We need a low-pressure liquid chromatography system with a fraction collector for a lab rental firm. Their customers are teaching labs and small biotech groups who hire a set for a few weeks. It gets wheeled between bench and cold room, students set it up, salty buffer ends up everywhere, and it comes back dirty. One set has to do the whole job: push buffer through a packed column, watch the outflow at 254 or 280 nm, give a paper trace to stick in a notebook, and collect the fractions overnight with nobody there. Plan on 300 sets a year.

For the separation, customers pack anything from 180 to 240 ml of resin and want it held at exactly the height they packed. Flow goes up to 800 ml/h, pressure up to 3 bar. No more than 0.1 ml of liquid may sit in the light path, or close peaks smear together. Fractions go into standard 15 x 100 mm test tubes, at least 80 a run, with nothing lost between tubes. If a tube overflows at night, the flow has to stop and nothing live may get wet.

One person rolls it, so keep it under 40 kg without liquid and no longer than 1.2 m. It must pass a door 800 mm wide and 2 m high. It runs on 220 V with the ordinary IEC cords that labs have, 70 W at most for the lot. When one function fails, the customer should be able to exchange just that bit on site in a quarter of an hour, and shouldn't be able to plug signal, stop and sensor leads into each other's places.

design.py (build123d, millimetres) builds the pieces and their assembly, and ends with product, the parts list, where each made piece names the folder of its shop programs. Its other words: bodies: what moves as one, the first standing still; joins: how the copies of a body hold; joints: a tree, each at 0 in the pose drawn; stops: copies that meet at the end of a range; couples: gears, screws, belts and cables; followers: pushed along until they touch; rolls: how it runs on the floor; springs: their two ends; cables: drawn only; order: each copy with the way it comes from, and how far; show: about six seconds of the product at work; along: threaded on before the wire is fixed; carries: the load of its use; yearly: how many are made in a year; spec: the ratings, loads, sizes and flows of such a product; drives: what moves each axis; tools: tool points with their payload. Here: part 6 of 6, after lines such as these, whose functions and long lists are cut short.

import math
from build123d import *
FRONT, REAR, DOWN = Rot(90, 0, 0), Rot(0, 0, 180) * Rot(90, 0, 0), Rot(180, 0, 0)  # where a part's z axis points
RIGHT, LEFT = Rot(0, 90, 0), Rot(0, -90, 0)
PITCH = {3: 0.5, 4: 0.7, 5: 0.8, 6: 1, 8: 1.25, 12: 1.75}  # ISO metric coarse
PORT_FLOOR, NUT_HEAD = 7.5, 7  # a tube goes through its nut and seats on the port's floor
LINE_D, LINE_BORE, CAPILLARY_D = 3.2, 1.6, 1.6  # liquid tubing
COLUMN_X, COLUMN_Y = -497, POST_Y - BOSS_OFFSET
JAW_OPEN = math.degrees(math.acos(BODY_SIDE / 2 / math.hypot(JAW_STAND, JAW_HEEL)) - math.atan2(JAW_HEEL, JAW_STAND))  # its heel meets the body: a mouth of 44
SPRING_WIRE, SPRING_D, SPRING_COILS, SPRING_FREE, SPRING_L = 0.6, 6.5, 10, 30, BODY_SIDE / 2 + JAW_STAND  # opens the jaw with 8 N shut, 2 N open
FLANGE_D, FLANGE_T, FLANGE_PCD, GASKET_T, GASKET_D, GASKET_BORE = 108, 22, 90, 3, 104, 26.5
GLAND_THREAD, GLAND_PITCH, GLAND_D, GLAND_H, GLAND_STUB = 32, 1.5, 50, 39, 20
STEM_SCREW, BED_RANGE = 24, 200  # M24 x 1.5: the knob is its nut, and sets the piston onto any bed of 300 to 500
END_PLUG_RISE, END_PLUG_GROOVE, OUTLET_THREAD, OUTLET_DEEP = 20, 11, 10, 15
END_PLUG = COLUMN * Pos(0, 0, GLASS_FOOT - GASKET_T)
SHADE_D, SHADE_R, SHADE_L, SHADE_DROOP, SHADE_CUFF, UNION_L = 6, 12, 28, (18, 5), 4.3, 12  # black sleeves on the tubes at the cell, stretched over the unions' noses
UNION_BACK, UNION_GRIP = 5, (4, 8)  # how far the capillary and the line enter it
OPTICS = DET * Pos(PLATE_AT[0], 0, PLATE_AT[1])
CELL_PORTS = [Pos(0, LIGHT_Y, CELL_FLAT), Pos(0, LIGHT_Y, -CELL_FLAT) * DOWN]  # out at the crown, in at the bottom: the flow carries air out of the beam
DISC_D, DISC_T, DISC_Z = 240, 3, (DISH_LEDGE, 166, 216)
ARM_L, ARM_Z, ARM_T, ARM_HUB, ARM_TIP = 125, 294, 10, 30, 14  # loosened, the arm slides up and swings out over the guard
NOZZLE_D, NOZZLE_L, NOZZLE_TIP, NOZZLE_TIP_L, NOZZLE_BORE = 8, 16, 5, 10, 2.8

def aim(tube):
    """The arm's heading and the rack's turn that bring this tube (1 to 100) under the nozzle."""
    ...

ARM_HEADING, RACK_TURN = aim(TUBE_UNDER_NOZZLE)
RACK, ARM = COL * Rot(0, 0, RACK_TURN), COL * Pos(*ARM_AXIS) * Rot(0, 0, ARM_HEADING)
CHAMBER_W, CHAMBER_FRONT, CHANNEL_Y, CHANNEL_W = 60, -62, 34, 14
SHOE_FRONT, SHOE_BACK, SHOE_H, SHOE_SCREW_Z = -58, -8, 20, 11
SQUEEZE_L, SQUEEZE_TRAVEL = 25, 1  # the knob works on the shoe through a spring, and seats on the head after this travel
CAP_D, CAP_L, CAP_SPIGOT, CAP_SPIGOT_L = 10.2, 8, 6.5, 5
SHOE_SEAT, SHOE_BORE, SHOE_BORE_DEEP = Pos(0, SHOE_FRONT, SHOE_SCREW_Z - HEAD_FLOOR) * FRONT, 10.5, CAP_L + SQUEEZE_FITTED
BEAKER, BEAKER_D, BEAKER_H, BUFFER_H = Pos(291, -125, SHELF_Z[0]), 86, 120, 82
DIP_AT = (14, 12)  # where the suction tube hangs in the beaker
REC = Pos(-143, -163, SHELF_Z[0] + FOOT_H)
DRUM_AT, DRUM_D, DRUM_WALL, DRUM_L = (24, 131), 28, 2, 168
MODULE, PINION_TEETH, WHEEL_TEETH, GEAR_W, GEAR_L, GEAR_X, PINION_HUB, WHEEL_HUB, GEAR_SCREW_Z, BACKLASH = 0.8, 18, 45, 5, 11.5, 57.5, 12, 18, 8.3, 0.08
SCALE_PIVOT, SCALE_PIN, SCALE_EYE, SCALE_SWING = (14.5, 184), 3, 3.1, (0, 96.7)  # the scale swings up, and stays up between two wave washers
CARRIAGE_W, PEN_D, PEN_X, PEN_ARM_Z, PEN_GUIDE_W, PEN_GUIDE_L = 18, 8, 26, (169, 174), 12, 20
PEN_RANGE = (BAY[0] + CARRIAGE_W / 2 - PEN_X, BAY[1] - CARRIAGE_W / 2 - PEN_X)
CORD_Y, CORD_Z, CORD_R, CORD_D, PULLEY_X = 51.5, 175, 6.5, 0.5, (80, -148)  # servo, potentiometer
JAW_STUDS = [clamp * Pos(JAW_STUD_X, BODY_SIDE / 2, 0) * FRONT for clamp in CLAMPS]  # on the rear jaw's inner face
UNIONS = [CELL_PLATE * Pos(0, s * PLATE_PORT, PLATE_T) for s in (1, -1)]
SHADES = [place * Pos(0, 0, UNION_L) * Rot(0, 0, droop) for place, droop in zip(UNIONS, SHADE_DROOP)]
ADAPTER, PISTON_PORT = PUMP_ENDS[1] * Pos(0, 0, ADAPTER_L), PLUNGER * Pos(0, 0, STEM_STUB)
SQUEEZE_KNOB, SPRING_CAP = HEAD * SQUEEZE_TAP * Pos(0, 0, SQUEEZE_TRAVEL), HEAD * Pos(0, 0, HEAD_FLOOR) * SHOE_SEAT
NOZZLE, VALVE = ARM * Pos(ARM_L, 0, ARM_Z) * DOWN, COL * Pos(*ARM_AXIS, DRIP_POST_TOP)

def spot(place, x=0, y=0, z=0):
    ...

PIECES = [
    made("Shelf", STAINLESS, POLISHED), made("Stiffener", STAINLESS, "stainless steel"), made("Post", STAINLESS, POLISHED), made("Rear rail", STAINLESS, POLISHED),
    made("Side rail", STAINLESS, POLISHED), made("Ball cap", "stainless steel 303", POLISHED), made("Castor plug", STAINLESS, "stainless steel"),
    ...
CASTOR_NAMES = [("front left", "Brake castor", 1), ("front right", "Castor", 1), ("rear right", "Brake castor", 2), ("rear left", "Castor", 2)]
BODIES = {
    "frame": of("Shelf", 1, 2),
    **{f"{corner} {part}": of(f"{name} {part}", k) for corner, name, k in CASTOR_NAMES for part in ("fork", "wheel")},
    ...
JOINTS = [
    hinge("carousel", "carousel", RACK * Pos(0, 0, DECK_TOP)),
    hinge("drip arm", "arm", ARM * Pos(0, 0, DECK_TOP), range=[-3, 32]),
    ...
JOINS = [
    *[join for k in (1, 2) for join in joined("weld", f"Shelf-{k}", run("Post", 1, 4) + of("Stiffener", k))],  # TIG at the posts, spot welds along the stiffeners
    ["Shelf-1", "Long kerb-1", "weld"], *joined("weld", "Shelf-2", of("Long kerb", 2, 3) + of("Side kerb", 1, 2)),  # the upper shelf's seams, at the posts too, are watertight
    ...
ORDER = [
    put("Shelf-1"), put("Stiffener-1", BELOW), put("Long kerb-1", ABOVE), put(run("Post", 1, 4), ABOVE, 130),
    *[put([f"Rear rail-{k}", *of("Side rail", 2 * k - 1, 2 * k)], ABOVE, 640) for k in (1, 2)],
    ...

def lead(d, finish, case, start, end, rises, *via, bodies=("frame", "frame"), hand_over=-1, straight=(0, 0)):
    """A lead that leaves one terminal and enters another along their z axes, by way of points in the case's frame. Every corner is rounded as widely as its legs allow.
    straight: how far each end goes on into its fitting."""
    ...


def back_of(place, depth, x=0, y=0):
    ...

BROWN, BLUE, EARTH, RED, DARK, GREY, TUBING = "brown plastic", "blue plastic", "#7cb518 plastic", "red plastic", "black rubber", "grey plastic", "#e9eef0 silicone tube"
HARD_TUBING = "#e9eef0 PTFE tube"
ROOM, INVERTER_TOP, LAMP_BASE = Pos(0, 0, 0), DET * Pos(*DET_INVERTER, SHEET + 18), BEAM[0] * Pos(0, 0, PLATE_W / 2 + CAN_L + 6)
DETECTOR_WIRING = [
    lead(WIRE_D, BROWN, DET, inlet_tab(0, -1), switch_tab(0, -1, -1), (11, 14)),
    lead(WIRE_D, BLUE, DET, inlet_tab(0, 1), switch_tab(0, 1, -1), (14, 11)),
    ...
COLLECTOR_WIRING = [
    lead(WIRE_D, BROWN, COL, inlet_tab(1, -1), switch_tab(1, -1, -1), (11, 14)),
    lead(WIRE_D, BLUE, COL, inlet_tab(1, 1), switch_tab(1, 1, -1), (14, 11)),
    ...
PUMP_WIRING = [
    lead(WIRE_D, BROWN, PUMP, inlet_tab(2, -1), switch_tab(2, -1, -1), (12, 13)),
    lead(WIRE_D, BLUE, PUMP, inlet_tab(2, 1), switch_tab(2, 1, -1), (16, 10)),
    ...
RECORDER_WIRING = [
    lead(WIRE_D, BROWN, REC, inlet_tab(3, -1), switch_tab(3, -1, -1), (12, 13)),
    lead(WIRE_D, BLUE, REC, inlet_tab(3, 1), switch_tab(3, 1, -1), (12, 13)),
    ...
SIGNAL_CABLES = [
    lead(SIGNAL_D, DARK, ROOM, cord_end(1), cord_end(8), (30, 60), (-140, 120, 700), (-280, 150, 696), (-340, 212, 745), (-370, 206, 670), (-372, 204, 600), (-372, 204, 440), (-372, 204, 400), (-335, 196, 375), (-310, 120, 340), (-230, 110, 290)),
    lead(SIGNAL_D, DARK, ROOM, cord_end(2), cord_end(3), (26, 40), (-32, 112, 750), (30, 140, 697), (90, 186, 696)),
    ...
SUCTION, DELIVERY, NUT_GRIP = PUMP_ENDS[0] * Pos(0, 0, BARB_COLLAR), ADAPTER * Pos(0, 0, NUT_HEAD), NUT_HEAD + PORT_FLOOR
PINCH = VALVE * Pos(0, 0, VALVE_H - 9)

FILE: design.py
LIQUID_LINES = [
    lead(LINE_D, TUBING, ROOM, BEAKER * Pos(*DIP_AT, 18), SUCTION, (126, 38), (285, -85, 346)),
    lead(LINE_D, HARD_TUBING, ROOM, DELIVERY, PISTON_PORT * Pos(0, 0, NUT_HEAD), (20, 330), (30, -20, 280), (20, 60, 203), (-200, 24, 202), (-250, 70, 202), (-200, 100, 202), (-90, 90, 202), (-50, 130, 202), (-90, 165, 202),
         (-330, 160, 202), (-345, 206, 220), (-379, 204, 260), (-379, 204, 400), (-379, 204, 760), (-412, 192, 930), (-417, 190, 1250), (-420, 188, 1480), (-445, 178, 1572), (-483, 168, 1585),
         bodies=("frame", "plunger"), hand_over=-11, straight=(NUT_GRIP, NUT_GRIP)),
    lead(LINE_D, HARD_TUBING, ROOM, END_PLUG * Pos(0, 0, OUTLET_DEEP - FLANGE_T) * DOWN, SHADES[1], (52, SHADE_R), (COLUMN_X, COLUMN_Y, 775), (-440, 110, 730), (-330, 0, 730), (-333, -145, 745),
         spot(SHADES[1], -120, 0, SHADE_R), straight=(0, UNION_GRIP[1])),
    *[lead(CAPILLARY_D, HARD_TUBING, OPTICS, back_of(union, UNION_BACK), OPTICS * port * Pos(0, 0, NUT_HEAD), (9, 8.5), straight=(UNION_GRIP[0], NUT_GRIP)) for union, port in zip(UNIONS, CELL_PORTS)],
    lead(LINE_D, TUBING, ROOM, SHADES[0], PINCH * RIGHT, (SHADE_R, 16), spot(SHADES[0], -85, 0, SHADE_R), (-290, -160, 786), (-305, -160, 720), (-275, -165, 692), (-192, -186, 692), (-108, -186, 692),
         (-40, -140, 692), (0, -50, 692), (0, 110, 692), (40, 140, 692), (250, 150, 692), (335, 130, 720), (335, 115, 840), (300, 108, 1000), spot(PINCH, 38), bodies=("frame", "arm"), hand_over=-3, straight=(UNION_GRIP[1], 0)),
    lead(LINE_D, TUBING, ROOM, PINCH * LEFT, back_of(NOZZLE, ARM_T), (16, 30), spot(PINCH, -36), (215, 55, 1050), bodies=("arm", "arm")),
]


def pen_cord(side, body, x):
    """The cord from the carriage to one pulley."""
    low = CORD_Z - CORD_R
    return {"d": CORD_D, "finish": "steel", "through": [["pen", spot(REC, PEN_X, CORD_Y, low), [side, 0, 0]], ["frame", spot(REC, x, CORD_Y, low), [side, 0, 0]],
                                                         [body, spot(REC, x + side * CORD_R, CORD_Y, CORD_Z), [0, 0, 1]]]}


RETURN_CORD = {"d": CORD_D, "finish": "steel", "through": [["frame", spot(REC, x, CORD_Y, z), to] for x, z, to in (
    (PULLEY_X[0] + CORD_R, CORD_Z, [0, 0, 1]), (PULLEY_X[0], CORD_Z + CORD_R, [-1, 0, 0]), (PULLEY_X[1], CORD_Z + CORD_R, [-1, 0, 0]), (PULLEY_X[1] - CORD_R, CORD_Z, [0, 0, -1]))]}
CABLES = [*DETECTOR_WIRING, *COLLECTOR_WIRING, *PUMP_WIRING, *RECORDER_WIRING, *SIGNAL_CABLES, *LIQUID_LINES, pen_cord(1, "pen servo", PULLEY_X[0]), pen_cord(-1, "pen feedback", PULLEY_X[1]), RETURN_CORD]

CORD_RATIO = 180 / math.pi / CORD_R  # degrees of a cord pulley for each millimetre of the pen
FIRST_TUBES = [{"drip arm": heading - ARM_HEADING, "carousel": turn - RACK_TURN - 360} for heading, turn in map(aim, (1, 2, 3))]  # shown together; the controller moves arm and carousel in turn, to save power

product = {
    "name": "Low-pressure liquid chromatography system with fraction collector",
    "yearly": 300,
    "pieces": {name: piece for entry in PIECES for name, piece in entry.items()},
    "bodies": BODIES,
    "joins": JOINS,
    "joints": JOINTS,
    "stops": [{"joint": "pen", "at": at, "between": ["Pen carriage-1", cheek_]} for at, cheek_ in zip(PEN_RANGE, ("Left cheek-1", "Right cheek-1"))]
    + [{"joint": "scale", "at": at, "between": ["Scale bar-1", other]} for at, other in zip(SCALE_SWING, ("Scale pin-2", "Recorder front-1"))]
    + [{"joint": f"jaw {k}", "at": round(JAW_OPEN, 1), "between": [f"Clamp jaw-{k}", f"Clamp body-{k}"]} for k in (1, 2)]
    + [{"joint": "pen lift.slide", "at": 0, "between": ["Pen-1", "Chart drum-1"]},
       {"joint": "plunger", "at": 0, "between": ["Stem clip-1", "Plunger knob-1"]}, {"joint": "plunger", "at": BED_RANGE, "between": ["Plunger stem-1", "Gland-1"]},
       {"joint": "squeeze", "at": 360 * SQUEEZE_TRAVEL / PITCH[6], "between": ["Squeeze screw-1", "Pump head-1"]},
       {"joint": "spring cap", "at": CHAMBER_FRONT - SHOE_FRONT, "between": ["Spring cap-1", "Pump head-1"]}],
    "followers": [{"joint": f"jaw {k}", "between": [f"Clamp jaw-{k}", f"Wing nut-{k}"], "toward": 1} for k in (1, 2)]
    + [{"joint": "spring cap", "between": ["Spring cap-1", "Squeeze screw-1"], "toward": -1}],
    "springs": [{"copy": f"Jaw spring-{k}", "from": ["frame", spot(place)], "to": [f"jaw {k}", spot(place, z=SPRING_L)]} for k, place in enumerate(JAW_STUDS, 1)]
    + [{"copy": "Squeeze spring-1", "from": ["frame", spot(SPRING_CAP, z=-SHOE_BORE_DEEP)], "to": ["spring cap", spot(SPRING_CAP, z=-CAP_L)]}],
    "couples": [
        {"follows": "plunger", "drive": "bed knob", "ratio": GLAND_PITCH / 360, "between": ["Plunger stem-1", "Plunger knob-1"]},
        *[{"follows": f"{name} motor", "drive": joint, "between": [f"Motor pulley-{k}", f"Spindle pulley-{k}"], "belt": f"Timing belt-{k}"} for k, name, joint in ((1, "carousel", "carousel"), (2, "arm", "drip arm"))],
        {"follows": "chart motor", "drive": "chart", "ratio": -WHEEL_TEETH / PINION_TEETH, "between": ["Chart pinion-1", "Chart wheel-1"]},
        *[{"follows": joint, "drive": "pen", "ratio": CORD_RATIO, "cable": True} for joint in ("pen servo", "pen feedback")],
    ],
    "drives": [  # the belts bear 0.5 N m in steady work; the steppers hold 0.26 N m x 3.75
        {"joint": "carousel", "by": ["Collector stepper-1", "Collector stepper shaft-1"], "rated": 0.5, "peak": 0.9, "speed": 90},
        {"joint": "drip arm", "by": ["Collector stepper-2", "Collector stepper shaft-2"], "rated": 0.5, "peak": 0.9, "speed": 45},
        {"joint": "pump", "by": ["Pump stepper-1", "Pump stepper shaft-1"], "rated": 0.4, "peak": 0.55, "speed": 450},
        {"joint": "pen", "by": ["Pen servo-1", "Pen servo shaft-1"], "rated": 8, "peak": 20, "speed": 120},
        {"joint": "chart", "by": ["Chart motor-1", "Chart motor shaft-1"], "rated": 0.06, "peak": 0.075, "speed": 30},
    ],
    "tools": [{"on": "Rack floor-1", "at": spot(RACK, z=DISC_Z[1]), "payload_kg": 1.2}, {"on": "Nozzle-1", "at": spot(NOZZLE, z=NOZZLE_L + NOZZLE_TIP_L), "payload_kg": 0.02},
              {"on": "Pen-1", "at": spot(REC, PEN_X, DRUM_AT[0], DRUM_AT[1] + DRUM_D / 2), "payload_kg": 0.005}],
    "rolls": {"along": [0, 1, 0], "wheels": [[f"{corner} wheel", f"{name} wheel-{k}"] for corner, name, k in CASTOR_NAMES]},
    "cables": CABLES,
    "order": ORDER,
    "show": [
        {"move": {**FIRST_TUBES[0], "pen": -140}, "seconds": 2},
        {"move": {"pump": 450, "chart": 30, "pen": 0}, "seconds": 1.8},
        {"move": {**FIRST_TUBES[1], "chart": 38}, "seconds": 0.5},
        {"move": {"pump": 900, "chart": 68, "pen": -140}, "seconds": 1.8},
        {"move": {**FIRST_TUBES[2], "chart": 76}, "seconds": 0.5},
    ],
    "carries": [{"on": ["Shelf-1"], "newtons": 100}, {"on": ["Shelf-2"], "newtons": 120}],
    "spec": {"grams": 36000, "volts": 220, "watts": 70,
             "flows": [{"of": "water", "bar": 3, "in": spot(OPTICS * CELL_PORTS[1], z=5), "out": spot(OPTICS * CELL_PORTS[0], z=5), "bore": 1}]},
}
